**Background**

Makers of clean-room filter units need a fan to press room air through the filter in the ceiling. We want to offer them a centrifugal fan with built-in motor and speed control. It stands in the plenum above the filter and has to fill that plenum evenly. Installers want one unit that they bolt in and wire up.

**Goals**

- Deliver 4,000 m³/h against 900 Pa static, from 400 V three-phase at 50 or 60 Hz, drawing at most 2.8 kW.
- Follow a 0 to 10 V speed signal and report its status.
- Run 40,000 h without service, in any attitude of the axis.
- Works cost of at most €350 at 3,000 fans a year.

**Constraints**

- Room: a 450 mm circle, 320 mm along the axis. Mass: at most 20 kg.
- Host bracket: a 285 mm opening, with four M8 screws on a 315 mm pitch circle. The fan is put in from the inlet side, so all that lies behind the bracket must pass the opening.
- Host inlet nozzle: 222 mm outside diameter, its lip 208 mm in front of the bracket face.
- Cables: one of 8 mm for mains, two of 5.6 mm for control.
- Air from −15 to +40 °C; protection IP54.
- No permanent set at 20 % above rated speed.
- Clean room: nothing may shed dust, no silicone, and surfaces are wiped with dilute alcohol.
- The host guards the moving parts.

Our works has turning, milling, grinding, sheet-metal cutting and forming, welding, coil winding, painting and electronics assembly. Regular suppliers cover castings in iron and light metal, forgings, plastics and rubber moulding, sintered parts, extrusions, stampings, bearings and fasteners.

**Design reasoning**

## What the duty asks

4,000 m³/h is 1.11 m³/s, so the useful air power is 1.11 × 900 = 1,000 W. With 2.8 kW at the mains, the whole chain must reach 36 %.

Three load cases follow:

- full torque at rated speed;
- 20 % overspeed;
- the rotor's weight along the axis in either direction, or across it.

## Filling a plenum from a 450 mm circle

| Choice | Taken | Set aside, and why |
|---|---|---|
| Air path | Backward-curved wheel, open all round | Forward-curved wheel in a scroll: a scroll for a 355 mm wheel is about 640 mm wide, and blows one way |
| Wheel size | 355 mm tips, 405 mm discs | 400 mm tips with the same disc overhang fill the whole 450 mm |
| Motor | External rotor, half of it inside the wheel | Standard 2.2 kW motor behind: about 280 mm long, but the wheel leaves only 183 mm |
| Magnets | Ferrite | Neodymium: stronger than the torque needs, and dearer |
| Castings | Aluminium | Iron adds about 6 kg and uses up the mass allowance |

The controller sits behind the mounting flange, where it passes through the host's opening and uses the flange as its heat sink.

## Seven blades at 2,970 rpm

The tips run at π × 0.355 × 2,970 / 60 = 55 m/s. The blades leave at about 30° to the tangent, and the outlet is 92.5 mm wide. At the duty the radial speed is 11 m/s. After blade angle and slip, about 24 m/s of swirl remains. The ideal rise is 1.2 × 55 × 24 ≈ 1,600 Pa, so 56 % of it must arrive as static pressure. The discs reach 25 mm past the tips and slow the air there.

The neck's bore is 227 mm. It leaves 2.5 mm round the nozzle and overlaps it by 4.5 mm.

Each blade has two tabs that set its place in the back plate, so the welding jig need not. The 186 mm bore is finished after welding. It sits on the bell's spigot with 0.04 mm of play, and a pin returns the wheel to its balanced position.

## Torque without a loaded shaft

The motor is sized for 7.2 N·m, or 2,240 W at the shaft. Over a gap 65 mm long at 58.4 mm radius that is 7.2 / (2π × 0.0584² × 0.065) = 5.2 kPa of shear, which is modest enough for ferrite. Ten magnets 7.15 mm thick face twelve wound teeth across 0.8 mm. Rotation presses the magnets into their ring.

The 4 mm steel ring carries about 0.36 T × 34 mm / 2 / 4 mm = 1.5 T. Its 0.09 mm interference in the aluminium bell is gone at about 85 °C, since aluminium grows faster. The ring is therefore knurled.

Torque goes from magnets to ring, bell, six M6 screws and wheel. The shaft carries only weight and thrust.

## Bearings that neither creep nor arc

Inverter currents pit steel balls, so both 6204 bearings have ceramic ones. That leaves the rotor unearthed, and the bell's inner vanes stay 6.5 mm clear of the winding.

The rear bearing is held axially. The front one floats under a 150 N wave spring, which exceeds the rotor's weight of about 70 N. An O-ring in each seat stops the outer ring from turning when the aluminium is hot. The stator core grips the tube only below the front bearing, so it doesn't squeeze that seat.

## Heat out, spray out

Eighteen fins on the bell stand in the airstream. A bladed ring on its skirt blows over 40 ribs on the flange that carries the power module.

The bell's rim runs between two rings of the flange with 1.3 to 1.5 mm on each side: a labyrinth with nothing to wear or shed dust. The controller's two joints have 2.5 mm O-rings in 1.9 mm grooves, a 24 % squeeze.

## Materials and processes at 3,000 a year

| Pieces | Material | Process | What it asks of the shape |
|---|---|---|---|
| Shroud | S355 | Laser blank, drawn | 40 mm flare radius, slots pierced after |
| Blades, 21,000 | S500MC, 1.9 mm | Stamped, rolled | One radius |
| Back plate | S355, 1.52 mm | Laser cut | Flat |
| Bell, flange, housing, cover | A380 | Die cast, machined | Draft, stock on seats |
| Flux ring | S235 | Turned from tube | Lead-in chamfer |
| Magnets | Ferrite | Pressed, sintered, ground | Plain arcs |
| Shaft | C45 | Turned, ground | Centre holes |
| Core | M400-50A | Stamped, interlocked | One section |
| Slot insulator | PA6-GF30 V0 | Moulded on the core | Drafted slots |
| Slot wedges | GRP | Sawn pultrusion | One section |
| Winding | Copper, 1.0 mm | Needle-wound | Open slot mouths |
| Magnet cage | PA6-GF30 | Injection moulded | Draft |
| Cooling ring, lead duct | PBT-GF30 V0 | Injection moulded | Draft, thin walls |
| Inner cover | PC V0 | Injection moulded | Draft |
| Inner disc | PET | Die cut | Even thickness |
| Balance weight | DX51D | Laser cut | Flat |
| Balance plug | 11SMnPb30 | Turned | Bar section |
| Board | FR4 | Etched, populated | Distance at mains voltage |

Bought: bearings, wave spring, circlips, seals, screws, washers, rivets, standoffs, index pin, glands, grommet, earth terminal, thermal switch, power module and rectifier.

## Closing the motor against its own magnets

1. Weld, bore and coat the wheel.
2. Put cage, flux ring, shaft and magnets into the bell; add the cooling ring, balance it with plugs, and press on the front bearing.
3. Insulate and wind the core, then press it onto the flange while drawing its leads through the grommet.
4. Fit the lead duct, rear bearing, bore circlip and wave spring.
5. Draw the rotor in on a mandrel screwed into the shaft, because the magnets pull sideways. Fit the shaft circlip.
6. Add housing, board, inner cover, glands and cover.
7. Screw on the wheel and balance it with rivets or a riveted weight on the shroud, the second plane.

## Check against the brief

| Target | Verdict |
|---|---|
| 4,000 m³/h at 900 Pa | To be tested, as is how evenly it fills the plenum; needs 56 % of the ideal rise |
| At most 2.8 kW | To be tested; 2,240 W plus an estimated 230 W of losses is about 2.5 kW |
| Speed signal and status | To be tested, with mains stage and emissions; the rectifier takes 50 and 60 Hz alike |
| 40,000 h, any attitude | To be tested. Bearing fatigue is no limit: the rear one sees at most 150 (spring) + 70 (weight) + 40 (air on the neck's area) = 260 N along the axis. That counts as about 1.6 × 260 = 420 N against a rating of 12.7 kN, which gives over 100,000 h. With the axis level the front one bears less: even with all 70 N in the middle of the wheel, 70 × 113 / 76 = 104 N across and 150 N along count as about 300 N. Grease life at the hot front bearing is open and has to be worked out from its measured temperature; so has the life of the controller's parts |
| 450 mm circle, 320 mm long | Met: 405 mm and 284.5 mm |
| At most 20 kg | About 14 kg (wheel 3.7, core and copper 3, ring and magnets 1.8, castings 3.5, rest 2); to be weighed |
| Bracket | Met: 284.8 mm register for the 285 mm opening, four M8 threads on 315 mm; the glands pass the opening by about 3 mm |
| Nozzle | Met: 2.5 mm gap, 4.5 mm overlap |
| Cables | Met: three M16 glands for 4.5 to 10 mm |
| −15 to +40 °C | To be tested; estimates at 40 °C give 78 to 85 °C at the module's pad and 84 to 108 °C at the front bearing. Ferrite demagnetises most easily in the cold, so its margin at −15 °C and full current has to be worked out |
| IP54 | To be tested; the labyrinth is the open question |
| 20 % overspeed | To be tested. The flat-strip sum loads the blades to 376 / 500 = 75 % of their yield if the discs hold their ends, see below |
| Clean room | To be tested for particles. No brushes or belts, shielded bearings, EPDM and FKM seals, coated steel, silicone-free thermal paste. The paint has yet to be tried with dilute alcohol |
| €350 | Not costed; ferrite, die castings and a laser-cut back plate serve it |

**Weak spots**

- At 3,560 rpm a strip of blade at the tail, taken as flat and built in at both ends, would reach 376 MPa. That is 6 % above the 355 MPa yield of S355, so the blades are of S500MC, whose yield of 500 MPa covers even the flat strip as long as the thinner discs hold its ends (376 / 500 = 75 %). The blade's curve gives it a section about 11 mm deep and lowers the stress. A spin test must show by how much, and the wheel must come through it without permanent set in blades or discs. The stronger steel costs somewhat more and springs back further in the rolls.
- At that speed the cooling ring's snap fingers lift an estimated 0.2 mm of their 0.54 mm catch. A 12 mm collar counterweighs the blades to limit this. Whether the ring still holds when warm and crept must be shown by spinning it hot; if it doesn't, it needs a deeper catch.
- The motor rocks on its flange at an estimated 94 Hz, close to twice the running speed (99 Hz). Balance and alignment matter, and the controller skips the speeds at which a run-up shows the motor rocking. The rated speed can't be skipped, and the estimate misses a safe distance from it. If the run-up shows the motor rocking there, the flange's arms must be stiffened before release until it rocks well above 99 Hz. For 120 Hz, say, the whole flange has to be (120 / 94)² = 1.6 times as stiff; how much of that the arms can give, beside plate and tube, has to be worked out. The model doesn't have this stiffening yet.

design.py (build123d, millimetres) builds the pieces and their assembly, and ends with product, the parts list, where each made piece names the folder of its shop programs. Its other words: bodies: what moves as one, the first standing still; joins: how the copies of a body hold; joints: a tree, each at 0 in the pose drawn; flexible: thin and springy; order: each copy with the way it comes from, and how far; show: about six seconds of the product at work; stands: false if it is held, hung or bolted down; mounted: what a wall, door or bench holds; set: formed after fitting; part_of: the larger machine; in_place: wound, tied or threaded where it sits; yearly: how many are made in a year; spec: the ratings, loads, sizes and flows of such a product; harnesses: wires and cables with their ends, holds and runs, cut to length. Part 1 of 2:

FILE: design.py
"""Backward-curved plug fan, size 355, on a 2.5 kW EC external-rotor motor with its controller."""
from math import asin, cos, degrees, hypot, radians, sin, sqrt, tan

from build123d import *


# Levels (_Z) of wheel and motor run along the axis from the wheel's seat toward the inlet.
# Wheel
SHEET = 1.52
DISC_R = 202.5
SHROUD_Z = 94
NECK_R, NECK_H, FLARE_R = 115, 41, 40
JIG_SLOT, JIG_R, JIG_AT, JIG_SLANT = (5, 3, 0.8), 175, -1, 55
BLADES, BLADE_AT = 7, -48.5
BLADE_T = 1.9
BLADE_R, BLADE_WRAP = 173, 41.5
ENTRY_R, ENTRY_ANGLE, NOSE_R = 112.5, 28, 12
TABS_AT, TAB_ARC, TAB_H, TAB_PLAY = (10, 32), 3, 1.4, 0.2  # degrees along the blade's foot
WEIGHT_D, WEIGHT_HOLE, WEIGHT_R, WEIGHT_AT = 24, 4.1, 176.5, 12
TRIM_HOLE, TRIM_R, TRIM_AT = 3.3, 186.5, 200
SCREW_R, SCREW_AT, WASHER_T = 102.5, 22.5, 1.2
WHEEL_SCREWS = PolarLocations(SCREW_R, 6, SCREW_AT).locations
INDEX, INDEX_D, INDEX_HOLE = Rot(0, 0, SCREW_AT - 30) * Pos(SCREW_R, 0), 3, 3.4  # the wheel goes back on as it was balanced

# Rotor bell
FACE_Z, FACE_R, CROWN_R, WALL_R = 54.5, 52, 48, 74
RECESS_Z, RECESS_R = 51.5, 17
POCKETS, POCKET_Z, POCKET_IN, POCKET_OUT, SPOKE = 9, 50.5, 23, 38.5, 3
FINS, FIN_AT, FIN_T, FIN_FOOT_R, FIN_TOP_R, FIN_ROUND = 18, -2, 2.6, 88.5, 74.5, 18
DECK_Z, DECK_R, DECK_T = 14.5, 91, 6
PLATE_BORE, WHEEL_PLAY, WHEEL_HOLE = 186, 0.04, 6.6
SPIGOT_R, SPIGOT_H = (PLATE_BORE - WHEEL_PLAY) / 2, 6
PLUG_D, PLUG_HEAD, PLUG_HIGH = 6, 12, 8
PLUG_HOLES = PolarLocations(82.5, FINS, FIN_AT + 180 / FINS).locations
SEAT_R, SEAT_T, SEAT_BOSS = 111, 5, 11
HUB_Z, HUB_R, RIM_Z, BORE_R, LEDGE_R = 25, 16, -57, 70, 68.2
VANE_Z, VANE_T = 38, 3.4  # 6.5 clear of the winding, as ceramic balls leave the rotor unearthed
SKIRT_R, COOLER_Z = 73, -32  # turned seat of the cooling ring
COOLER_R, COOLER_H, COOLER_BLADES = 98, 16, 23
BEAD, BEAD_W, BARB_L, OVERTRAVEL = 0.5, 5, 4, 0.4  # groove for the cooling ring's barb
BEAD_Z = COOLER_Z - COOLER_H - OVERTRAVEL + BEAD_W
KEYS, KEY_R, KEY_W = 2, 77, 4  # ribs that drive the cooling ring
COOLER_COLLAR = 12  # counterweighs the blades, so that the ring stays flat at speed and its fingers stay in their groove

# Magnetic circuit: 12 slots, 10 poles
CORE_R, CORE_L, CORE_Z, TUBE_R = 58, 65, -44, 27
SLOTS, TOOTH, SLOT_IN, SLOT_OUT, SLOT_MOUTH = 12, 8, 32, 55, 3.5
LINER, CHEEK, END_TURNS, LINKS, LANE = 1.1, 1.5, 9, 2, 3.2
WEDGE_W, WEDGE_T, SWITCH_D, SWITCH_T = 11, 0.8, 9, 4.5
POLES, MAGNET_ARC, MAGNET_L, AIR_GAP, BOND, RING_R = 10, 33, 70, 0.8, 0.05, 66
CAGE_R, CAGE_T, FINGER_L = 60, 2, 12
RING_Z, COIL_Z = CORE_Z - (MAGNET_L - CORE_L) / 2, CORE_Z - CHEEK - END_TURNS
RING_FIT, CORE_FIT, HUB_FIT, PLUG_FIT, PLASTIC_FIT = 0.09, 0.06, 0.03, 0.08, 0.08  # interference on the diameter

# Shaft and bearings: 6204 (ISO 15), circlip grooves to DIN 471 and DIN 472
SHAFT_D, JOURNAL_D, WAIST_D, COLLAR_D, SHAFT_END = 20, 20.01, 19.5, 27, -73
BEARING_D, BEARING_W, FRONT_Z, REAR_Z, WAVE_H = 47, 14, 7, -69, 5
CREEP_CORD, CREEP_GROOVE = 1.5, (49.4, 2)  # an O-ring in each seat keeps the outer ring from creeping when hot
CREEP_Z = [z + BEARING_W / 2 for z in (FRONT_Z, REAR_Z)]
LEAD_IN, GUIDE_D, GUIDE_L = (0.5, 1.5), 6, 18
RACE_R, SHIELD_R = 14.3, 20
TUBE_TOP, SHOULDER_R = FRONT_Z + BEARING_W, 20.5
RELIEF_R, RELIEF_Z = 26.8, -6  # the core does not squeeze the tube round the floating bearing
SHAFT_GROOVE, BORE_GROOVE = (19, 1.3), (49.5, 1.85)
SHAFT_CLIP_T, SHAFT_CLIP_LUG, SHAFT_CLIP_B, SHAFT_CLIP_HOLE, SHAFT_CLIP_WIDE, SHAFT_CLIP_GAP = 1.2, 4, 2.6, 2, 4, 3.6
BORE_CLIP_T, BORE_CLIP_LUG, BORE_CLIP_B, BORE_CLIP_HOLE, BORE_CLIP_GAP = 1.75, 6.4, 4.4, 2.5, 7.3
SLINGER_D, SLINGER_BORE, SLINGER_T = 56, 24, 1

# Stator flange
PLATE_Z, MOUNT_Z, PLATE_R, RIB_Z, RIBS, WEB_Z, WEBS = -71, -76, 111, -51, 40, -59, 12
MOUNT_R, MOUNT_BOSS, ARM_W = 157.5, 18, 26  # four M8 on PCD 315
REGISTER_R, REGISTER_W, REGISTER_H = 142.4, 5, 3  # centres in the host's 285 opening, which the whole controller passes
MOUNTS = PolarLocations(MOUNT_R, 4, 45).locations

# Controller: seen from behind, heights (_H) from the mounting face
LIP_R, LIP_H, CASE_H, CASE_R, EAR_T, DRAFT = 92, 4.5, 60, 118, 10, 1.5
PILOT_R, PILOT_H = LIP_R - 0.2, 2
CASE_SCREWS, COVER_SCREWS = PolarLocations(98, 5, -90).locations, PolarLocations(123, 5, 90).locations
CORD, CASE_SEAL, COVER_SEAL, SEAL_DEPTH, STRETCH = 2.5, 205, 220, 1.9, 1.02  # the rings cling to their grooves' inner walls
COVER_T, GROMMET_SINK, SINK_R = 5, 3.5, 10
GLAND_R, GLAND_H, GLAND_ANGLES = 114.5, 34, (-106, -90, -74)  # M16 x 1.5 (EN 60423)
BOARD_H, BOARD_T, BOARD_R, BOARD_EYE, BOARD_CHORD = 11, 1.6, 104, 26, -77
STANDOFFS, BOARD_SCREWS = [(-77, -2), (12, 78), (75, -37), (-2, -50)], [(47, 63), (-27, 27)]
POSTS, EARTH, LEADS = STANDOFFS + BOARD_SCREWS, (0, -83), (24, 41)
MODULE_X, MODULE_Y, MODULE_T, BRIDGE_X, BRIDGE_Y, BRIDGE_T = 60, 22, 3.5, -19.5, 57, 5.5
PAD_H, PADS = 3, [((MODULE_X, MODULE_Y), (41, 17)), ((BRIDGE_X + 2, BRIDGE_Y), (23, 36))]  # set back 3 from the live leads
MODULE_SCREWS, BRIDGE_SCREW = [(MODULE_X - 16, MODULE_Y), (MODULE_X + 16, MODULE_Y)], (BRIDGE_X + 3.5, BRIDGE_Y)
MODULE_PINS = ([(MODULE_X + 17 - 6.4 * pair - step, MODULE_Y - 13) for pair in range(3) for step in (0, 1.8)]
               + [(MODULE_X - 2.2 - 1.5 * k, MODULE_Y - 13) for k in range(11)]
               + [(MODULE_X + x, MODULE_Y + 13) for x in (-15, -12, -9, -3, 3, 9, 15)])
BRIDGE_PINS = [(BRIDGE_X - 16.5, BRIDGE_Y + 15 - 7.5 * k) for k in range(5)]
SIGNAL_HOLE, POWER_HOLE, KEY_HOLE = 0.8, 1.4, 7
PIN_HOLES = [SIGNAL_HOLE if y < MODULE_Y else POWER_HOLE for _, y in MODULE_PINS]
MAINS_AT, SIGNAL_AT, MOTOR_AT, SENSOR_AT = (-24, -70), (22, -70), (MODULE_X + 3, 47), (35, 0)  # middles of the terminals
MAINS_PITCH, SIGNAL_PITCH = 7.5, 5.08
GUARD_H, GUARD_T = 45, 2  # over the board

# Wiring. The lead duct's origin lies over the grommet; its x runs to the riser, which stands in a notch of the board's eye.
PHASE_D, PAIR_D, MAINS_D, CONTROL_D, LEAD_BEND = 1.8, 2.3, 8, 5.6, 5.5
LEAD_HOLES = PolarLocations(2.2, 4, -45).locations  # U, V, W and the thermal switch's twisted pair
DUCT, DUCT_SCREW, DUCT_TAP = Pos(*LEADS) * Rot(0, 0, -95), (10, 37), 8
DUCT_L, DUCT_W, DUCT_H, DUCT_BEND, RISER_W, RISER_H = 20.5, 7.6, 7, 4, 5, 16  # the room inside
DUCT_WALL, DUCT_FOOT, TIE_H, TIE_NECK, NOTCH_W = 1.5, 2, 19, 4, 14
RISER = tuple((DUCT * Pos(DUCT_L, 0)).position)[:2]
EARTH_RING = Pos(*EARTH) * Rot(0, 0, 200)  # its barrel points away from the board's edge

UP = (Align.CENTER, Align.CENTER, Align.MIN)
OUTWARD = (Align.MIN, Align.CENTER)
GLANDS = [Rot(0, 0, a) * Pos(GLAND_R, 0, GLAND_H) * Rot(0, 90 + DRAFT, 0) for a in GLAND_ANGLES]
BLADE_FEET = [at * Rot(0, 0, 90 - ENTRY_ANGLE) for at in PolarLocations(ENTRY_R, BLADES, BLADE_AT)]
TAB_SLOTS = [foot * Pos(0, BLADE_R + BLADE_T) * Rot(0, 0, a) * Pos(0, -BLADE_R - BLADE_T / 2) for foot in BLADE_FEET for a in TABS_AT]
TAB_SLOT = ((BLADE_R + BLADE_T) * radians(TAB_ARC) + TAB_PLAY, BLADE_T + TAB_PLAY)
BEHIND = Plane((0, 0, MOUNT_Z), x_dir=(-1, 0, 0), z_dir=(0, 0, -1))


def polar(r, angle):
    return r * cos(radians(angle)), r * sin(radians(angle))


def turned(*corners):
    """A solid of revolution about z from corners (r, z) or (r, z, fillet)."""
    with BuildPart() as solid:
        with BuildSketch(Plane.XZ) as section:
            Polygon(*[c[:2] for c in corners], align=None)
            for r, z, radius in (c for c in corners if len(c) == 3):
                fillet(section.vertices().sort_by_distance((r, z, 0))[0], radius)
        revolve(axis=Axis.Z)
    return solid.part


def ring(bore, outside, height):
    return turned((bore / 2, 0), (outside / 2, 0), (outside / 2, height), (bore / 2, height))


# ---------------------------------------------------------------- wheel
def jig_slots():
    with BuildSketch() as slots:
        with PolarLocations(JIG_R, BLADES, JIG_AT):
            RectangleRounded(*JIG_SLOT, rotation=JIG_SLANT)
    return slots.sketch


def make_shroud():
    flat, neck, top = NECK_R + FLARE_R, SHEET + FLARE_R, SHEET + NECK_H
    with BuildPart() as shroud:
        with BuildSketch(Plane.XZ):
            with BuildLine():
                Polyline((flat, 0), (DISC_R, 0), (DISC_R, SHEET), (flat, SHEET))
                RadiusArc((flat, SHEET), (NECK_R, neck), FLARE_R)
                Polyline((NECK_R, neck), (NECK_R, top), (NECK_R - SHEET, top), (NECK_R - SHEET, neck))
                RadiusArc((flat, 0), (NECK_R - SHEET, neck), FLARE_R + SHEET)
            make_face()
        revolve(axis=Axis.Z)
        with BuildSketch():
            add(jig_slots())
            with Locations(polar(WEIGHT_R, WEIGHT_AT)):
                Circle(WEIGHT_HOLE / 2)
            with Locations(polar(TRIM_R, TRIM_AT)):
                Circle(TRIM_HOLE / 2)
        extrude(amount=SHEET, mode=Mode.SUBTRACT)
    return shroud.part


def blade_top(angle):
    """Height at which the blade's convex face meets the shroud, so many degrees from its leading edge."""
    back = BLADE_R + BLADE_T
    along, aside = back * sin(radians(angle)), back * (1 - cos(radians(angle)))
    x, y = polar(ENTRY_R, ENTRY_ANGLE - 90)
    inset, flare = max(NECK_R + FLARE_R - hypot(x + along, y + aside), 0), FLARE_R + SHEET
    return SHROUD_Z - SHEET + flare - sqrt(flare**2 - inset**2)


def blade_outline(place):
    """The blade from the side; place(angle) is how far along a point of its arc lies."""
    top = [(place(a), blade_top(a)) for a in range(4, 32, 3)]
    nose, tail = (0, top[0][1] - NOSE_R), place(BLADE_WRAP)
    with BuildSketch() as outline:
        with BuildLine():
            Polyline(nose, (0, 0), (tail, 0), (tail, top[-1][1]), top[-1])
            TangentArc(nose, top[0], tangent=(0, 1))
            Spline(*top)
        make_face()
    return outline.sketch


def make_blade():
    back = BLADE_R + BLADE_T
    roll = Axis((0, back, 0), (0, 0, 1))
    with BuildPart() as tab:
        with BuildSketch(Plane.YZ):
            Rectangle(BLADE_T, TAB_H, align=(Align.MIN, Align.MAX))
        revolve(axis=roll, revolution_arc=TAB_ARC)
    with BuildPart() as blade:
        with BuildSketch(Plane.YZ):
            Rectangle(BLADE_T, SHROUD_Z + NECK_H, align=Align.MIN)
        revolve(axis=roll, revolution_arc=BLADE_WRAP)
        with BuildSketch(Plane.XZ):
            add(blade_outline(lambda a: back * sin(radians(a))))
        extrude(amount=back, both=True, mode=Mode.INTERSECT)
        add([tab.part.rotate(roll, a - TAB_ARC / 2) for a in TABS_AT])
    return blade.part


def make_back_plate():
    with BuildPart() as plate:
        with BuildSketch():
            Circle(DISC_R)
            with Locations(*TAB_SLOTS):
                Rectangle(*TAB_SLOT, mode=Mode.SUBTRACT)
        extrude(amount=SHEET)
        Hole(PLATE_BORE / 2)
        with Locations(*WHEEL_SCREWS):
            Hole(WHEEL_HOLE / 2)
        with Locations(INDEX):
            Hole(INDEX_HOLE / 2)
    return plate.part


def make_balance_weight():
    return ring(WEIGHT_HOLE, WEIGHT_D, SHEET)


# ---------------------------------------------------------------- rotor
def bell_fin():
    foot = FIN_T / 2 + (FACE_Z - DECK_Z) * tan(radians(1))
    with BuildPart() as fin:
        with BuildSketch(Plane.XZ) as side:
            Polygon((CROWN_R, DECK_Z), (FIN_FOOT_R, DECK_Z), (FIN_TOP_R, FACE_Z - 0.5), (CROWN_R, FACE_Z - 0.5), align=None)
            fillet(side.vertices().group_by(Axis.Y)[-1].sort_by(Axis.X)[-1], FIN_ROUND)
        extrude(amount=FIN_T, both=True)
        with BuildSketch(Plane.YZ):
            Polygon((-foot, DECK_Z), (foot, DECK_Z), (FIN_T / 2, FACE_Z), (-FIN_T / 2, FACE_Z), align=None)
        extrude(amount=DECK_R, mode=Mode.INTERSECT)
        crest = fin.edges().filter_by(Axis.Y, reverse=True)
        fillet(crest.filter_by(lambda e: e.center().X > FACE_R and e.center().Z > DECK_Z + 1), 0.9)
    return fin.part


def motor_room():  # the bell's inside, with the hub and a shoulder for the flux ring
    ledge, floor = RING_Z + MAGNET_L, 50
    with BuildPart() as room:
        add(turned((0, RIM_Z), (BORE_R, RIM_Z), (BORE_R, ledge), (LEDGE_R, ledge), (BORE_R - 3, 44.5, 16), (45, 49.5, 10),
                   (POCKET_OUT, 47.5), (HUB_R + 0.8, 47.5, 2), (HUB_R, HUB_Z), (0, HUB_Z)))
        # vanes brace the hub and stir the motor's air; their feet back the magnet cage
        for inner, thick, level in ((HUB_R - 2, VANE_T, VANE_Z), (CAGE_R + 2, VANE_T + 1, ledge + CAGE_T + 0.1)):
            with BuildSketch(Plane.XY.offset(floor)):
                with PolarLocations(inner, POCKETS, FIN_AT):
                    Rectangle(WALL_R - inner, thick, align=OUTWARD)
            extrude(amount=level - floor, taper=2.5, mode=Mode.SUBTRACT)
    return room.part


def bell_body():
    crown, under = FACE_Z + 1, DECK_Z - DECK_T
    with BuildPart() as bell:
        add(turned((0, RECESS_Z), (RECESS_R - 0.7, RECESS_Z, 0.8), (RECESS_R, crown), (CROWN_R, crown),
                   (CROWN_R + 0.3, FACE_Z), (FACE_R, FACE_Z), (FACE_R + 0.4, 50.5, 0.8), (WALL_R - 2, 48, 20),
                   (WALL_R, DECK_Z, 2), (DECK_R, DECK_Z, 1), (DECK_R + 0.4, SPIGOT_H, 0.6), (SPIGOT_R - LEAD_IN[0], SPIGOT_H), (SPIGOT_R, SPIGOT_H - LEAD_IN[1]),
                   (SPIGOT_R, 0), (SEAT_R, 0), (SEAT_R, -SEAT_T), (88.2, -SEAT_T, 1.5), (87.4, under, 1.5),
                   (WALL_R + 1.3, under, 1.5), (WALL_R + 0.2, COOLER_Z), (SKIRT_R, COOLER_Z), (SKIRT_R, RIM_Z), (0, RIM_Z)))
        fin = bell_fin()
        with PolarLocations(0, FINS, FIN_AT):
            add(fin)
        add(motor_room(), mode=Mode.SUBTRACT)
        with BuildSketch(Plane.XY.offset(crown)) as pockets:
            Circle(POCKET_OUT)
            Circle(POCKET_IN, mode=Mode.SUBTRACT)
            with PolarLocations(0, POCKETS, FIN_AT):
                Rectangle(CROWN_R, SPOKE, align=OUTWARD, mode=Mode.SUBTRACT)
            fillet(pockets.vertices(), 1.5)
        extrude(amount=POCKET_Z - crown, taper=6, mode=Mode.SUBTRACT)
        fillet(bell.edges(Select.LAST).group_by(Axis.Z)[0], 0.6)
        with BuildSketch(Plane.XY.offset(-SEAT_T)):  # screw bosses
            with Locations(*WHEEL_SCREWS):
                Circle(7)
        extrude(amount=SEAT_T - SEAT_BOSS, taper=3)
        with BuildSketch(Plane.XY.offset(COOLER_Z)):
            with PolarLocations(KEY_R, KEYS):
                Rectangle(3.5, KEY_W, align=(Align.MAX, Align.CENTER))
        extrude(amount=under + 1 - COOLER_Z, taper=-1)
    return bell.part


def make_rotor_bell():
    with BuildPart() as bell:
        add(bell_body())
        Hole(SHAFT_D / 2)
        with Locations(*PLUG_HOLES):
            Hole(PLUG_D / 2)
        with Locations(*WHEEL_SCREWS):
            Hole(6 / 2)
        with Locations(INDEX):
            Hole(INDEX_D / 2)
        add(Pos(0, 0, BEAD_Z - BEAD_W) * ring(2 * (SKIRT_R - BEAD), 2 * WALL_R, BEAD_W), mode=Mode.SUBTRACT)
    return bell.part


def make_balance_plug():
    shank, head = (PLUG_D + PLUG_FIT) / 2, PLUG_HEAD / 2
    return turned((0, -DECK_T), (shank - 0.5, -DECK_T), (shank, 0.5 - DECK_T), (shank, 0), (head, 0), (head, PLUG_HIGH), (0, PLUG_HIGH))


def shaft_head():
    """From the front end to the collar: the hub's seat and the step that carries the inner disc."""
    seat, step = (SHAFT_D + HUB_FIT) / 2, (SLINGER_BORE + PLASTIC_FIT) / 2
    return [(seat - 0.5, FACE_Z), (seat, FACE_Z - 1), (seat, HUB_Z), (step, HUB_Z), (step, HUB_Z - SLINGER_T), (COLLAR_D / 2, HUB_Z - SLINGER_T)]


def shaft_tail(stock=0):
    """From the rear end to the collar: two journals with a waist between them."""
    journal, waist = JOURNAL_D / 2 + stock, WAIST_D / 2
    return [(SHAFT_D / 2 - 0.5, SHAFT_END), (journal, SHAFT_END + 0.5 + stock), (journal, REAR_Z + BEARING_W + 1), (waist, REAR_Z + BEARING_W + 3),
            (waist, FRONT_Z - 3), (journal, FRONT_Z - 1), (journal, TUBE_TOP), (COLLAR_D / 2, TUBE_TOP)]


def make_shaft():
    with BuildPart() as shaft:
        add(turned((0, SHAFT_END), *shaft_tail(), *shaft_head()[::-1], (0, FACE_Z)))
        add(Pos(0, 0, REAR_Z - SHAFT_GROOVE[1]) * ring(SHAFT_GROOVE[0], COLLAR_D, SHAFT_GROOVE[1]), mode=Mode.SUBTRACT)
        for end, r in ((Pos(0, 0, SHAFT_END), GUIDE_D / 2 + 1), (Pos(0, 0, FACE_Z) * Rot(180, 0, 0), 2)):  # centre holes
            with Locations(end):
                Cone(r, 0, r / tan(radians(30)), align=UP, mode=Mode.SUBTRACT)
        with Locations((0, 0, SHAFT_END)):  # M6 for the mandrel that guides the magnets past the core and draws the rotor in
            Cylinder(GUIDE_D / 2, GUIDE_L, align=UP, mode=Mode.SUBTRACT)
    return shaft.part


def make_inner_disc():  # shields the front bearing
    return ring(SLINGER_BORE, SLINGER_D, SLINGER_T)


def make_flux_ring():
    outside = BORE_R + RING_FIT / 2
    return turned((RING_R, 0), (outside, 0), (outside, MAGNET_L - 2), (outside - 0.5, MAGNET_L), (RING_R, MAGNET_L))


def make_magnet(stock=0):
    with BuildPart() as magnet:
        with BuildSketch(Plane.XZ.rotated((0, 0, -MAGNET_ARC / 2))):
            with Locations((CORE_R + AIR_GAP - stock, 0)):
                Rectangle(RING_R - BOND - CORE_R - AIR_GAP + 2 * stock, MAGNET_L, align=Align.MIN)
        revolve(axis=Axis.Z, revolution_arc=MAGNET_ARC)
    return magnet.part


def make_magnet_cage():  # trapped by the flux ring; it stops the magnets and sets their pitch
    middle = (CORE_R + AIR_GAP + RING_R) / 2
    with BuildPart() as cage:
        add(ring(2 * CAGE_R, 2 * LEDGE_R - 0.6, CAGE_T))
        with BuildSketch():
            with PolarLocations(middle, POLES, 180 / POLES):
                Rectangle(CAGE_T, middle * radians(360 / POLES - MAGNET_ARC) - 0.1, align=OUTWARD)
        extrude(amount=-FINGER_L, taper=0.6)
    return cage.part


def cooler_bore():
    """From the barb to the chamfered mouth."""
    barb = SKIRT_R - BEAD - PLASTIC_FIT / 2
    return [(barb, COOLER_H), (barb + 0.02, COOLER_H - 1.5), (SKIRT_R + 0.1, COOLER_H - BARB_L), (SKIRT_R + 0.22, 0.6), (SKIRT_R + 0.7, 0)]


def finger_gaps():
    """They part the cooling ring's sleeve into snap fingers."""
    with BuildPart() as gaps:
        with BuildSketch(Plane.XY.offset(COOLER_H)):
            with PolarLocations(SKIRT_R + 1, COOLER_BLADES, 180 / COOLER_BLADES):
                Rectangle(6, 15)
        extrude(amount=3.5 - COOLER_H, taper=2)
    return gaps.part


def make_cooling_ring():  # snaps onto the bell and blows over the flange's ribs
    with BuildPart() as cooler:
        add(turned((COOLER_R, 0), (COOLER_R - 0.05, 2), (SKIRT_R + 1.9, 2, 1.2), (SKIRT_R + 1.2, COOLER_H), *cooler_bore()))
        with BuildSketch(Plane.XY.offset(2)):
            with PolarLocations(SKIRT_R + 6, COOLER_BLADES):
                Rectangle(COOLER_R - SKIRT_R - 7, 1.7, align=OUTWARD)
        extrude(amount=COOLER_H - 2, taper=1)
        add(finger_gaps(), mode=Mode.SUBTRACT)
        with BuildSketch():  # collar, notched for the bell's ribs
            Circle(KEY_R)
            Circle(KEY_R - 2, mode=Mode.SUBTRACT)
            with PolarLocations(0, KEYS):
                Rectangle(COOLER_R, KEY_W + 0.5, align=OUTWARD, mode=Mode.SUBTRACT)
        extrude(amount=-COOLER_COLLAR, taper=2)
        fillet(cooler.edges().filter_by(GeomType.CIRCLE).filter_by(lambda e: abs(e.radius - KEY_R) < 0.01), 1)
    return cooler.part


# ---------------------------------------------------------------- stator
def slot_band(inner, outer):
    """The twelve-sided ring between two distances along the teeth."""
    with BuildSketch() as band:
        RegularPolygon(outer, SLOTS, major_radius=False, rotation=180 / SLOTS)
        RegularPolygon(inner, SLOTS, major_radius=False, rotation=180 / SLOTS, mode=Mode.SUBTRACT)
    return band.sketch


def slots(inset):
    with BuildSketch() as rooms:
        add(slot_band(SLOT_IN + inset, SLOT_OUT - inset))
        with PolarLocations(0, SLOTS):
            Rectangle(CORE_R, TOOTH + 2 * inset, align=OUTWARD, mode=Mode.SUBTRACT)
    return rooms.sketch


def slot_mouths():
    with BuildSketch() as mouths:
        with PolarLocations(SLOT_OUT, SLOTS, 180 / SLOTS):
            Rectangle(10, SLOT_MOUTH)
    return mouths.sketch


def make_stator_core():
    with BuildPart() as core:
        with BuildSketch():
            Circle(CORE_R)
            Circle(TUBE_R, mode=Mode.SUBTRACT)
            add(slots(0), mode=Mode.SUBTRACT)
            add(slot_mouths(), mode=Mode.SUBTRACT)
        extrude(amount=CORE_L)
    return core.part


def make_slot_insulator():  # moulded onto the core without a seam: two cheeks, twelve sleeves, walls that hold the end turns
    deep, top = CORE_L / 2 + CHEEK, Plane.XY.offset(CORE_L + CHEEK)
    with BuildPart() as shell:
        extrude(top * slot_band(SLOT_IN - 1, SLOT_OUT + 1), -CHEEK)
        extrude(top * slots(0), -deep)
        extrude(top * slot_band(SLOT_IN - 0.7, SLOT_OUT + 0.7), END_TURNS, taper=1)
        extrude(top * slot_band(SLOT_IN + LINER - 0.3, SLOT_OUT - LINER + 0.3), END_TURNS, taper=-1, mode=Mode.SUBTRACT)
        extrude(top * slots(LINER - 0.3), -deep, taper=0.52, mode=Mode.SUBTRACT)
        extrude(Plane.XY.offset(CORE_L / 2) * slot_mouths(), deep + END_TURNS, taper=-0.52, mode=Mode.SUBTRACT)
        mirror(about=Plane.XY.offset(CORE_L / 2))
    return shell.part


def wedge_section(web, short):
    """A head under the tooth tips and a web down the middle of the first slot."""
    with BuildSketch() as section:
        add(slot_band(SLOT_OUT - LINER - WEDGE_T, CORE_R))
        Rectangle(CORE_R, WEDGE_W, rotation=180 / SLOTS, align=OUTWARD, mode=Mode.INTERSECT)
        Rectangle(CORE_R, web, rotation=180 / SLOTS, align=OUTWARD)
        add(slot_band(SLOT_IN + LINER + short, SLOT_OUT - LINER), mode=Mode.INTERSECT)
    return section.sketch


def make_slot_wedge(web=WEDGE_T, short=1.5):  # shuts the slot's mouth and parts its two coils
    with BuildPart() as wedge:
        extrude(wedge_section(web, short), CORE_L + 2 * (CHEEK + END_TURNS) - LINKS)
    return wedge.part


def make_winding():  # twelve tooth coils and their links, in star, drawn as the room that they fill beside the needle's lanes
    lane = make_slot_wedge(LANE, 0)
    with BuildPart() as winding:
        extrude(Plane.XY.offset(-CHEEK) * slots(LINER), CORE_L + 2 * CHEEK)
        for level in (-CHEEK - END_TURNS, CORE_L + CHEEK):
            extrude(Plane.XY.offset(level) * slot_band(SLOT_IN + LINER, SLOT_OUT - LINER), END_TURNS)
        levels = winding.edges().group_by(Axis.Z)
        fillet(levels[0] + levels[-1], 1.5)
        with Locations((0, 0, LINKS - CHEEK - END_TURNS)), PolarLocations(0, SLOTS):
            add(lane, mode=Mode.SUBTRACT)
    return winding.part


def mounting_arms():
    with BuildSketch() as arms:
        with PolarLocations((PLATE_R + MOUNT_R) / 2 - 3, 4, 45):
            SlotCenterToCenter(MOUNT_R - PLATE_R + 6, ARM_W)
    return arms.sketch


def register(stock=0):
    """Four steps of one circle, on the back of the arms."""
    with BuildPart() as steps:
        extrude(Plane.XY.offset(MOUNT_Z) * mounting_arms(), -REGISTER_H, taper=5)
        add(turned((REGISTER_R - REGISTER_W, MOUNT_Z), (REGISTER_R + 2 * stock, MOUNT_Z), (REGISTER_R + stock, MOUNT_Z - REGISTER_H),
                   (REGISTER_R - REGISTER_W + 0.5, MOUNT_Z - REGISTER_H)), mode=Mode.INTERSECT)
    return steps.part


def flange_body():
    seat, bore, spring, rear = TUBE_R + CORE_FIT / 2, BEARING_D / 2, FRONT_Z - WAVE_H, REAR_Z + BEARING_W
    wider, deep = LEAD_IN
    with BuildPart() as flange:
        add(turned((bore + wider, TUBE_TOP), (bore, TUBE_TOP - deep), (bore, spring), (SHOULDER_R, spring), (SHOULDER_R, rear), (bore, rear),
                   (bore, MOUNT_Z + deep), (bore + wider, MOUNT_Z),
                   # a low ring centres the housing
                   (PILOT_R - 2.5, MOUNT_Z), (PILOT_R - 2.2, MOUNT_Z - PILOT_H), (PILOT_R, MOUNT_Z - PILOT_H), (PILOT_R, MOUNT_Z),
                   (PLATE_R, MOUNT_Z), (PLATE_R - 0.2, PLATE_Z),
                   # two rings make a labyrinth with the bell's rim
                   (SKIRT_R + 4.7, PLATE_Z, 1), (SKIRT_R + 4, RIB_Z - 1), (SKIRT_R + 1.5, RIB_Z - 1), (SKIRT_R + 0.8, PLATE_Z, 1),
                   (BORE_R - 0.8, PLATE_Z, 1), (BORE_R - 1.5, RIB_Z), (BORE_R - 3.5, RIB_Z), (BORE_R - 4.2, PLATE_Z, 1),
                   (TUBE_R + 3.8, PLATE_Z, 2), (TUBE_R + 3, CORE_Z), (seat, CORE_Z), (seat, RELIEF_Z - 2), (RELIEF_R, RELIEF_Z), (RELIEF_R, TUBE_TOP)))
        extrude(Plane.XY.offset(MOUNT_Z) * mounting_arms(), 6, taper=2)
        with BuildSketch(Plane.XY.offset(PLATE_Z)):  # cooling ribs
            with PolarLocations(SKIRT_R + 2, RIBS, -90):
                Rectangle(PLATE_R - SKIRT_R - 3, 4, align=OUTWARD)
        extrude(amount=RIB_Z - PLATE_Z, taper=2.5)
        for count, start, end, thick in ((WEBS, TUBE_R + 1, SKIRT_R + 3, 5), (4, SKIRT_R + 2, MOUNT_R, 6)):  # webs brace tube and arms, and lead the heat out
            with BuildSketch(Plane.XY.offset(PLATE_Z)):
                with PolarLocations(start, count, 45):
                    Rectangle(end - start, thick, align=OUTWARD)
            extrude(amount=WEB_Z - PLATE_Z, taper=2.5)
        with BuildSketch(Plane.XY.offset(PLATE_Z)):
            with Locations(*MOUNTS):
                Circle(MOUNT_BOSS / 2)
            with Locations(*CASE_SCREWS):
                Circle(5.7)
        extrude(amount=WEB_Z - PLATE_Z, taper=3)
        with BuildSketch(BEHIND.offset(MOUNT_Z - PLATE_Z)):  # keeps the lead duct's thread blind
            with Locations(DUCT_SCREW):
                Circle(4)
        extrude(amount=-6, taper=3)
        with BuildSketch(BEHIND):  # posts for board and earth
            with Locations(*POSTS, EARTH):
                Circle(4.6)
        extrude(amount=BOARD_H, taper=3)
        with BuildSketch(BEHIND):  # pads under power module and rectifier
            for middle, size in PADS:
                with Locations(middle):
                    RectangleRounded(*size, 3)
        extrude(amount=PAD_H, taper=3)
        back = flange.faces().sort_by(SortBy.AREA)[-1]
        fillet([edge for foot in back.inner_wires().sort_by(SortBy.LENGTH)[:-1] for edge in foot.edges()], 0.8)
        with BuildSketch(BEHIND):  # thinned to the grommet's groove
            with Locations(LEADS):
                Circle(SINK_R)
        extrude(amount=-GROMMET_SINK, taper=10, mode=Mode.SUBTRACT)
        add(register())
    return flange.part


def make_stator_flange():
    with BuildPart() as flange:
        add(flange_body())
        for places, d, top, depth in ((MOUNTS, 8, 0, WEB_Z - MOUNT_Z), (CASE_SCREWS, 5, 0, 11.5), ([*POSTS, EARTH], 4, BOARD_H, 12),
                                      ([*MODULE_SCREWS, BRIDGE_SCREW], 3, PAD_H, 6.3), ([DUCT_SCREW], 3, 0, DUCT_TAP), ([LEADS], 12, 0, 6)):
            with BuildSketch(BEHIND.offset(top)):
                with Locations(*places):
                    Circle(d / 2)
            extrude(amount=-depth, mode=Mode.SUBTRACT)
        add(Pos(0, 0, REAR_Z - BORE_GROOVE[1]) * ring(SHAFT_D, *BORE_GROOVE), mode=Mode.SUBTRACT)
        add([Pos(0, 0, z - CREEP_GROOVE[1] / 2) * ring(SHAFT_D, *CREEP_GROOVE) for z in CREEP_Z], mode=Mode.SUBTRACT)
    return flange.part


# ---------------------------------------------------------------- controller
def seal_groove(bore, face, floor):
    r = STRETCH * bore / 2
    return turned((r - 0.1, face), (r + 0.1, floor, 0.5), (r + 3.3, floor, 0.5), (r + 3.5, face))


def housing_body():
    with BuildPart() as housing:
        add(turned((0, 0), (PLATE_R, 0), (PLATE_R + 1, CASE_H - 5, 1.5), (CASE_R - 0.2, CASE_H - 5), (CASE_R, CASE_H), (0, CASE_H)))
        with BuildSketch(Plane.XY.offset(CASE_H)):  # ears for the cover
            with Locations(*COVER_SCREWS), Locations((-5, 0)):
                SlotCenterToCenter(10, 12)
        extrude(amount=-EAR_T, taper=2)
        for gland in GLANDS:  # flat pads that run up into the rim
            with BuildSketch(gland) as pad:
                Polygon((GLAND_H - CASE_H + 3, -14), (13, -13), (13, 13), (GLAND_H - CASE_H + 3, 14), align=None)
                fillet(pad.vertices().group_by(Axis.X)[-1], 10)
            extrude(amount=-7)
        add(turned((0, 0), (LIP_R, 0), (LIP_R + 0.4, LIP_H), (PLATE_R - 3.4, LIP_H, 1.5), (PLATE_R - 2.2, CASE_H), (0, CASE_H)), mode=Mode.SUBTRACT)
        add(seal_groove(CASE_SEAL, 0, SEAL_DEPTH), mode=Mode.SUBTRACT)
        add(seal_groove(COVER_SEAL, CASE_H, CASE_H - SEAL_DEPTH), mode=Mode.SUBTRACT)
    return housing.part


def make_controller_housing():
    with BuildPart() as housing:
        add(housing_body())
        with Locations(*CASE_SCREWS):
            Hole(5.5 / 2)
        with Locations(*COVER_SCREWS):
            Hole(5 / 2)
        with Locations(*GLANDS):
            Hole(16 / 2, 10)
    return housing.part


def cover_body():
    with BuildPart() as cover:
        add(turned((PLATE_R - 3, 0), (CASE_R, 0), (CASE_R - 0.15, COVER_T - 1), (PLATE_R, COVER_T - 1, 1.5), (PLATE_R - 2, 12, 5), (0, 12),
                   (0, 9), (PLATE_R - 4.5, 9, 3)))
        with BuildSketch():
            with Locations(*COVER_SCREWS), Locations((-2, 0)):
                SlotCenterToCenter(4, 12)
        extrude(amount=COVER_T, taper=3)
    return cover.part


def make_cover():
    with BuildPart() as cover:
        add(cover_body())
        with Locations(*COVER_SCREWS):
            Hole(5.5 / 2)
    return cover.part


def board_eye():
    """The way to the rear bearing, notched for the lead duct's riser."""
    with BuildSketch() as eye:
        Circle(BOARD_EYE)
        SlotCenterPoint(Vector(RISER) / 2, RISER, NOTCH_W)
    return eye.sketch


def make_controller_board():
    with BuildPart() as board:
        with BuildSketch():
            Circle(BOARD_R)
            split(bisect_by=Plane.XZ.offset(-BOARD_CHORD), keep=Keep.BOTTOM)
        extrude(amount=BOARD_T)
        extrude(board_eye(), BOARD_T, mode=Mode.SUBTRACT)
        with Locations(*POSTS):
            Hole(4.3 / 2)
        with Locations(*MODULE_SCREWS, BRIDGE_SCREW):
            Hole(KEY_HOLE / 2)
        for pin, d in zip(MODULE_PINS, PIN_HOLES):
            with Locations(pin):
                Hole(d / 2)
        with Locations(*BRIDGE_PINS):
            Hole(POWER_HOLE / 2)
    return board.part


def guard_window(wall):
    """The well over the terminals, which narrows toward the board."""
    with BuildPart() as well:
        with BuildSketch(Plane.XY.offset(GUARD_H + GUARD_T)):
            with Locations((0, MAINS_AT[1] - 22)):
                RectangleRounded(76 + 2 * wall, 60 + 2 * wall, 3 + wall)
        extrude(amount=4 - GUARD_H, taper=DRAFT)
    return well.part


def make_inner_cover():  # keeps fingers off all but the terminals
    with BuildPart() as guard:
        with Locations((0, 0, GUARD_H)):
            Cylinder(PLATE_R, GUARD_T, align=UP)
        add(guard_window(GUARD_T))
        add(guard_window(0), mode=Mode.SUBTRACT)
        Cone(BOARD_R + 2, BOARD_R + 3, GUARD_H + GUARD_T, align=UP, mode=Mode.INTERSECT)
        with Locations(*STANDOFFS):
            Hole(4.5 / 2)
    return guard.part


def duct_shape(wall, top):
    """Tunnel and riser up to top, so far outside the room for the leads."""
    start, back, end, roof = -DUCT_W / 2 - wall, DUCT_L - RISER_W / 2 - wall, DUCT_L + RISER_W / 2 + wall, DUCT_H + wall
    side, lean = DUCT_W / 2 + wall, tan(radians(1))
    with BuildPart() as shape:
        with BuildSketch(Plane.XZ) as outline:
            Polygon((start, 0), (end, 0), (end - lean * top, top), (back + lean * (top - roof), top), (back, roof), (start + lean * roof, roof), align=None)
            for x, radius in ((start, DUCT_BEND + wall), (back, DUCT_BEND - wall)):
                fillet(outline.vertices().sort_by_distance((x, roof, 0))[0], radius)
        extrude(amount=DUCT_W, both=True)
        with BuildSketch(Plane.YZ):
            Polygon((-side, 0), (side, 0), (side - lean * top, top), (lean * top - side, top), align=None)
        extrude(amount=2 * DUCT_L, both=True, mode=Mode.INTERSECT)
        fillet(shape.edges().filter_by(Axis.Y, reverse=True).filter_by(lambda e: 1 < e.center().Z < top - 1), 0.8 + wall)
    return shape.part


def tie_notches(reach):
    """Either side of the tie post's neck, from the post's front backward."""
    with BuildPart() as notches:
        with BuildSketch(Plane.YZ.offset(DUCT_L - RISER_W / 2 + 0.5)):
            with Locations((-TIE_NECK, TIE_H), (TIE_NECK, TIE_H)):
                RectangleRounded(TIE_NECK, 2 * (TIE_H - RISER_H), 0.6)
        extrude(amount=-reach)
    return notches.part


def make_lead_duct():  # keeps the motor's leads off the board's pins and edge, and out of the way to shaft and bearing
    ear = (DUCT.inverse() * Pos(*DUCT_SCREW)).position
    with BuildPart() as duct:
        with BuildSketch():  # foot
            Circle(SINK_R + 1.5)
            SlotCenterPoint(ear / 2, ear, 9)
            RectangleRounded(DUCT_L + RISER_W / 2 + 3, DUCT_W + 6, 3.8, align=OUTWARD)
        extrude(amount=DUCT_FOOT, taper=2)
        add(duct_shape(DUCT_WALL, RISER_H))
        fillet(duct.edges(Select.NEW).filter_by_position(Axis.Z, DUCT_FOOT - 0.01, DUCT_FOOT + 0.01), 0.8)
        with BuildSketch(Plane.XY.offset(RISER_H)):  # tie post
            with Locations((DUCT_L - (RISER_W + DUCT_WALL) / 2 + 0.15, 0)):
                Rectangle(DUCT_WALL, DUCT_W)
        extrude(amount=2 * (TIE_H - RISER_H) + 2, taper=0.6)
        with BuildSketch():  # a rim, open under the tunnel, centres it in the grommet's recess
            Circle(SINK_R - 0.3)
            Circle(SINK_R - 0.3 - DUCT_WALL, mode=Mode.SUBTRACT)
            Rectangle(SINK_R, DUCT_W + 1, align=OUTWARD, mode=Mode.SUBTRACT)
        extrude(amount=-1.2, taper=12)
        add([duct_shape(0, RISER_H), tie_notches(3)], mode=Mode.SUBTRACT)
        with Locations(DUCT.inverse()):  # the bearing passes the foot
            Cone(BEARING_D / 2 + 0.3, BEARING_D / 2 + 0.5, DUCT_H, align=UP, mode=Mode.SUBTRACT)
        with Locations(ear):
            Hole(3.4 / 2)
    return duct.part


# ---------------------------------------------------------------- bought parts
def make_screw(d, length, head, high, key, edge):
    with BuildPart() as screw:
        add(turned((0, -length), (0.38 * d, -length), (d / 2, 0.12 * d - length), (d / 2, 0), (head / 2, 0), (head / 2, high, edge), (0, high)))
        with BuildSketch(Plane.XY.offset(high)):
            RegularPolygon(key / 2, 6, major_radius=False)
        extrude(amount=-0.55 * high, mode=Mode.SUBTRACT)
    return screw.part


def make_blind_rivet(d, grip):
    return turned((0, 0), (0.3 * d, 0), (0.3 * d, 0.4 * d), (0.7 * d, 0.4 * d, d), (1.05 * d, 0.14 * d), (1.05 * d, 0), (d / 2, 0), (d / 2, -grip),
                  (0.75 * d, -grip, 0.1 * d), (0.54 * d, -grip - d), (0, -grip - d))


def raceway(r):
    return [(r, BEARING_W / 2 - 2), (r - 0.8, BEARING_W / 2, 2), (r, BEARING_W / 2 + 2)]


def make_bearing_inner_ring():
    return turned((SHAFT_D / 2, 0), (RACE_R, 0), *raceway(RACE_R), (RACE_R, BEARING_W), (SHAFT_D / 2, BEARING_W))


def make_bearing_outer_ring():  # drawn as one with its balls and seals
    bore, low, high = RACE_R + 0.05, 0.3, BEARING_W - 0.3
    return turned((BEARING_D / 2, 0), (SHIELD_R, 0), (SHIELD_R, low), (bore, low), *raceway(bore), (bore, high), (SHIELD_R, high),
                  (SHIELD_R, BEARING_W), (BEARING_D / 2, BEARING_W))


def make_shaft_circlip():
    inner = SHAFT_GROOVE[0] / 2  # it sits on the groove's floor
    across = SHAFT_CLIP_GAP / 2 + SHAFT_CLIP_WIDE / 2  # from the middle to a plier hole
    with BuildPart() as ring:
        with BuildSketch() as flat:
            with Locations((0, 0.2 * SHAFT_CLIP_B)):
                Circle(inner + 0.8 * SHAFT_CLIP_B)  # off centre: the ring thins towards its lugs
            with Locations((-across, -0.6 * inner), (across, -0.6 * inner)):
                Rectangle(SHAFT_CLIP_WIDE, inner + SHAFT_CLIP_LUG, align=(Align.CENTER, Align.MAX))
            Circle(inner + SHAFT_CLIP_LUG, mode=Mode.INTERSECT)
            Circle(inner, mode=Mode.SUBTRACT)
            Rectangle(SHAFT_CLIP_GAP, inner + 2 * SHAFT_CLIP_LUG, align=(Align.CENTER, Align.MAX), mode=Mode.SUBTRACT)
            fillet(flat.vertices(), 0.15 * SHAFT_CLIP_B)
            down = sqrt((inner + SHAFT_CLIP_LUG - SHAFT_CLIP_HOLE) ** 2 - across**2)
            with Locations((-across, -down), (across, -down)):
                Circle(SHAFT_CLIP_HOLE / 2, mode=Mode.SUBTRACT)  # for the pliers
        extrude(amount=SHAFT_CLIP_T)
    return ring.part


def make_bore_circlip():
    outer = BORE_GROOVE[0] / 2  # it presses on the groove's floor
    reach, across = outer - BORE_CLIP_LUG + BORE_CLIP_HOLE, BORE_CLIP_GAP / 2 + BORE_CLIP_HOLE  # a plier hole from the middle of the ring, and of the gap
    turn = asin(across / reach)
    with BuildPart() as ring:
        with BuildSketch() as flat:
            Circle(outer + BORE_CLIP_B)
            with Locations((0, -0.2 * BORE_CLIP_B)):
                Circle(outer - 0.8 * BORE_CLIP_B, mode=Mode.SUBTRACT)  # off centre: the ring thins towards its lugs
            with Locations(Location((0, 0, 0), (0, 0, degrees(turn)))):
                with Locations((-BORE_CLIP_GAP / 4, -outer)):
                    Rectangle(2 * BORE_CLIP_HOLE + BORE_CLIP_GAP / 2, 2 * BORE_CLIP_LUG)
            mirror(about=Plane.YZ)
            Circle(outer, mode=Mode.INTERSECT)
            Rectangle(BORE_CLIP_GAP, 2 * outer, align=(Align.CENTER, Align.MAX), mode=Mode.SUBTRACT)
            fillet(flat.vertices(), 0.2 * BORE_CLIP_B)
            with Locations(*[(side * across, -reach * cos(turn)) for side in (-1, 1)]):
                Circle(BORE_CLIP_HOLE / 2, mode=Mode.SUBTRACT)  # for the pliers
        extrude(amount=BORE_CLIP_T)
    return ring.part


def make_wave_spring():  # three turns, crest to crest, drawn as closed rings
    strip, turns, pressed, sunk = 0.5, 3, 0.2, 0.1  # drawn this far into the bearing that it preloads, and into each other
    pitch = (WAVE_H + pressed - sunk) / turns
    wave = (pitch + sunk - strip) / 2
    with BuildPart() as spring:
        for k in range(turns):
            rims = [Edge.make_spline([(*polar(d / 2, a), k * pitch + wave + wave * cos(radians(4 * a + 180 * k))) for a in range(20, 380, 5)], periodic=True)
                    for d in (39.2 + 0.2 * (k % 2), 46.6 - 0.2 * (k % 2))]
            extrude(Face.make_surface_from_curves(*rims), strip, dir=(0, 0, 1))
    return spring.part


def make_seal(bore):
    return Torus((STRETCH * bore + CORD) / 2, CORD / 2)


def make_index_pin():
    with BuildPart() as pin:
        with BuildSketch():
            Circle(INDEX_D / 2)
            Circle(INDEX_D / 2 - 0.6, mode=Mode.SUBTRACT)
            Rectangle(INDEX_D, 0.3, align=OUTWARD, mode=Mode.SUBTRACT)
        extrude(amount=10)
    return pin.part


def make_standoff():
    with BuildPart() as standoff:
        with BuildSketch():
            RegularPolygon(7 / 2, 6, major_radius=False)
        extrude(amount=GUARD_H)
        with Locations((0, 0, -8)):
            Cylinder(4 / 2, 8, align=UP)
        with Locations((0, 0, GUARD_H)):
            Hole(4 / 2, 10)
    return standoff.part


def make_thermal_switch():
    return turned((0, 0), (SWITCH_D / 2, 0), (SWITCH_D / 2, SWITCH_T, 1), (0, SWITCH_T))


def make_grommet():  # pushed in by its tapered lip; each phase and the twisted pair pierce its skin, which closes round them
    with BuildPart() as grommet:
        add(turned((0, 1.2), (4, 1.2), (4, -4.5, 0.4), (5.5, -4.5), (7, -2), (7, -1.5), (6, -1.5), (6, 0), (8, 0, 0.8), (8, 2, 0.8), (0, 2)))
        for at, d in zip(LEAD_HOLES, (PHASE_D, PHASE_D, PHASE_D, PAIR_D)):
            with Locations(at):
                Hole(d / 2)
    return grommet.part


def make_cable_gland(cable=MAINS_D):  # for cables of 4.5 to 10, drawn tightened on the jacket
    with BuildPart() as gland:
        add(turned((0, -8), (8, -8), (8, 0), (7.6, 0), (7.6, 5.5), (9.4, 5.5), (9.4, 25, 4), (0, 25)))
        for level, high in ((0, 3.5), (5.5, 13.5)):
            with BuildSketch(Plane.XY.offset(level)):
                RegularPolygon(19 / 2, 6, major_radius=False)
            extrude(amount=high)
        Hole(cable / 2)
    return gland.part


def bent_lead(hole, reach, level):
    """A lead that comes from +y and turns up through the board, which seats on its shoulder."""
    seat = BOARD_H - PAD_H
    with BuildPart() as lead:
        with Locations((0, 0, level)):
            Box(hole + 0.2, reach, 0.5, align=(Align.CENTER, Align.MIN, Align.MIN))
            Box(hole + 0.2, 0.5, seat - level, align=UP)
            Box(hole - 0.3, 0.5, seat - level + BOARD_T + 1, align=UP)
    return lead.part


def make_power_module():
    with BuildPart() as module:
        with Locations((MODULE_X, MODULE_Y)):
            Box(38, 23, MODULE_T, align=UP)
        with Locations(*MODULE_SCREWS):
            Hole(3.3 / 2)
        add([Pos(x, y) * Rot(0, 0, 180 * (y > MODULE_Y)) * bent_lead(hole, 2, MODULE_T - 1) for (x, y), hole in zip(MODULE_PINS, PIN_HOLES)])
    return module.part


def make_rectifier():
    with BuildPart() as bridge:
        with Locations((BRIDGE_X, BRIDGE_Y)):
            Box(25, 35, BRIDGE_T, align=UP)
        with Locations(BRIDGE_SCREW):
            Hole(3.3 / 2)
        add([Pos(*pin) * Rot(0, 0, -90) * bent_lead(POWER_HOLE, 5, 3) for pin in BRIDGE_PINS])
    return bridge.part


def make_earth_terminal():
    with BuildPart() as terminal:
        with BuildSketch():
            Circle(8.5 / 2)
            Rectangle(8, 3.4, align=OUTWARD)
        extrude(amount=0.8)
        Hole(4.3 / 2)
        with BuildSketch(Plane.YZ.offset(7)):
            with Locations((0, 2.05)):
                Circle(2)
                Circle(1.2, mode=Mode.SUBTRACT)
        extrude(amount=5)
    return terminal.part


# ---------------------------------------------------------------- assembly
FRONT = Pos(0, 0, DISC_R) * Rot(90, 0, 0)
REAR = FRONT * BEHIND.location
SWITCH = REAR * Pos(0, (SLOT_IN + SLOT_OUT) / 2, MOUNT_Z - COIL_Z)  # on the end turns of one coil

def front(z, place=Pos()):
    return FRONT * Pos(0, 0, z) * place


def rear(height, place=Pos()):
    return REAR * Pos(0, 0, height) * place


if __name__ == "__main__":
    blade, magnet, wedge, gland, standoff = make_blade(), make_magnet(), make_slot_wedge(), make_cable_gland(CONTROL_D), make_standoff()
    creep_ring, guard_screw = Torus((BEARING_D + CREEP_GROOVE[0]) / 4, CREEP_CORD / 2), make_screw(4, 8, 7, 4, 3, 0.4)
    inner_ring, outer_ring = make_bearing_inner_ring(), make_bearing_outer_ring()
    m6, m5 = make_screw(6, 14, 10, 6, 5, 0.8), make_screw(5, 12, 8.5, 5, 4, 0.5)
    m4, m3 = make_screw(4, 10, 7, 4, 3, 0.4), make_screw(3, 8, 5.5, 3, 2.5, 0.3)
    lock_washer, cover_washer, cover_screw = ring(6.2, 12, WASHER_T), ring(5.3, 11, 1.2), make_screw(5, 16, 8.5, 5, 4, 0.5)
    weight_at, over = Pos(*polar(WEIGHT_R, WEIGHT_AT)), Rot(180, 0, 0)
    assembly = Compound(children=[
        front(0) * make_stator_flange(),  # Stator flange-1
        front(CORE_Z) * make_stator_core(),  # Stator core-1
        front(CORE_Z) * make_slot_insulator(),  # Slot insulator-1
        front(CORE_Z) * make_winding(),  # Winding-1
        *[front(COIL_Z + LINKS, at) * wedge for at in PolarLocations(0, SLOTS)],  # Slot wedge
        SWITCH * make_thermal_switch(),  # Thermal switch-1
        *[front(z) * creep_ring for z in CREEP_Z],  # Bearing O-ring
        *[front(z) * outer_ring for z in (FRONT_Z, REAR_Z)],  # Bearing outer ring
        *[front(z) * inner_ring for z in (FRONT_Z, REAR_Z)],  # Bearing inner ring
        front(FRONT_Z - WAVE_H) * make_wave_spring(),  # Wave spring-1
        front(REAR_Z - BORE_CLIP_T) * make_bore_circlip(),  # Bore circlip-1
        front(REAR_Z - SHAFT_CLIP_T) * make_shaft_circlip(),  # Shaft circlip-1
        front(0) * make_rotor_bell(),  # Rotor bell-1
        front(0) * make_shaft(),  # Shaft-1
        front(HUB_Z - SLINGER_T) * make_inner_disc(),  # Inner disc-1
        front(RING_Z) * make_flux_ring(),  # Flux ring-1
        front(RING_Z + MAGNET_L) * make_magnet_cage(),  # Magnet cage-1
        *[front(RING_Z, at) * magnet for at in PolarLocations(0, POLES)],  # Magnet
        front(COOLER_Z, over) * make_cooling_ring(),  # Cooling ring-1
        front(DECK_Z, PLUG_HOLES[8]) * make_balance_plug(),  # Balance plug-1
        front(-SEAT_T, INDEX) * make_index_pin(),  # Index pin-1
        front(0) * make_back_plate(),  # Back plate-1
        *[front(SHEET, at) * blade for at in BLADE_FEET],  # Blade
        front(SHROUD_Z) * make_shroud(),  # Shroud-1
        *[front(SHEET, at) * lock_washer for at in WHEEL_SCREWS],  # Lock washer
        *[front(SHEET + WASHER_T, at) * m6 for at in WHEEL_SCREWS],  # Wheel screw
        front(SHROUD_Z + SHEET, weight_at) * make_balance_weight(),  # Balance weight-1
        front(SHROUD_Z + 2 * SHEET, weight_at) * ring(4.3, 12, 1),  # Rivet washer-1
        front(SHROUD_Z + 2 * SHEET + 1, weight_at) * make_blind_rivet(4, 2 * SHEET + 1),  # Weight rivet-1
        front(SHROUD_Z + SHEET, Pos(*polar(TRIM_R, TRIM_AT))) * make_blind_rivet(3.2, SHEET),  # Trim rivet-1
        rear(-GROMMET_SINK, DUCT) * make_grommet(),  # Grommet-1
        rear(0, DUCT) * make_lead_duct(),  # Lead duct-1
        rear(DUCT_FOOT, Pos(*DUCT_SCREW)) * m3,  # Duct screw-1
        rear(SEAL_DEPTH / 2) * make_seal(CASE_SEAL),  # Housing seal-1
        rear(0) * make_controller_housing(),  # Controller housing-1
        *[rear(LIP_H, at) * m5 for at in CASE_SCREWS],  # Housing screw
        rear(PAD_H) * make_power_module(),  # Power module-1
        *[rear(PAD_H + MODULE_T, Pos(*at)) * m3 for at in MODULE_SCREWS],  # Module screw
        rear(PAD_H) * make_rectifier(),  # Rectifier-1
        rear(PAD_H + BRIDGE_T, Pos(*BRIDGE_SCREW)) * make_screw(3, 10, 5.5, 3, 2.5, 0.3),  # Rectifier screw-1
        rear(BOARD_H) * make_controller_board(),  # Controller board-1
        *[rear(BOARD_H + BOARD_T, Pos(*at)) * m4 for at in BOARD_SCREWS],  # Board screw
        *[rear(BOARD_H + BOARD_T, Pos(*at)) * standoff for at in STANDOFFS],  # Standoff
        rear(BOARD_H + BOARD_T) * make_inner_cover(),  # Inner cover-1
        *[rear(BOARD_H + BOARD_T + GUARD_H + GUARD_T, Pos(*at)) * guard_screw for at in STANDOFFS],  # Inner cover screw
        rear(BOARD_H, EARTH_RING) * make_earth_terminal(),  # Earth terminal-1
        rear(BOARD_H + 0.8, Pos(*EARTH)) * ring(4.3, 9, 1),  # Earth washer-1
        rear(BOARD_H + 1.8, Pos(*EARTH)) * m4,  # Earth screw-1
        rear(0, GLANDS[0]) * make_cable_gland(),  # Cable gland-1
        *[rear(0, at) * gland for at in GLANDS[1:]],  # Control gland
        rear(CASE_H - SEAL_DEPTH / 2) * make_seal(COVER_SEAL),  # Cover seal-1
        rear(CASE_H) * make_cover(),  # Cover-1
        *[rear(CASE_H + COVER_T, at) * cover_washer for at in COVER_SCREWS],  # Cover washer
        *[rear(CASE_H + COVER_T + 1.2, at) * cover_screw for at in COVER_SCREWS],  # Cover screw
    ])


def copies(name, count):
    return [f"{name}-{k + 1}" for k in range(count)]


def made(name, material, finish):
    return {name: {"folder": name.lower().replace(" ", "_"), "material": material, "finish": finish}}
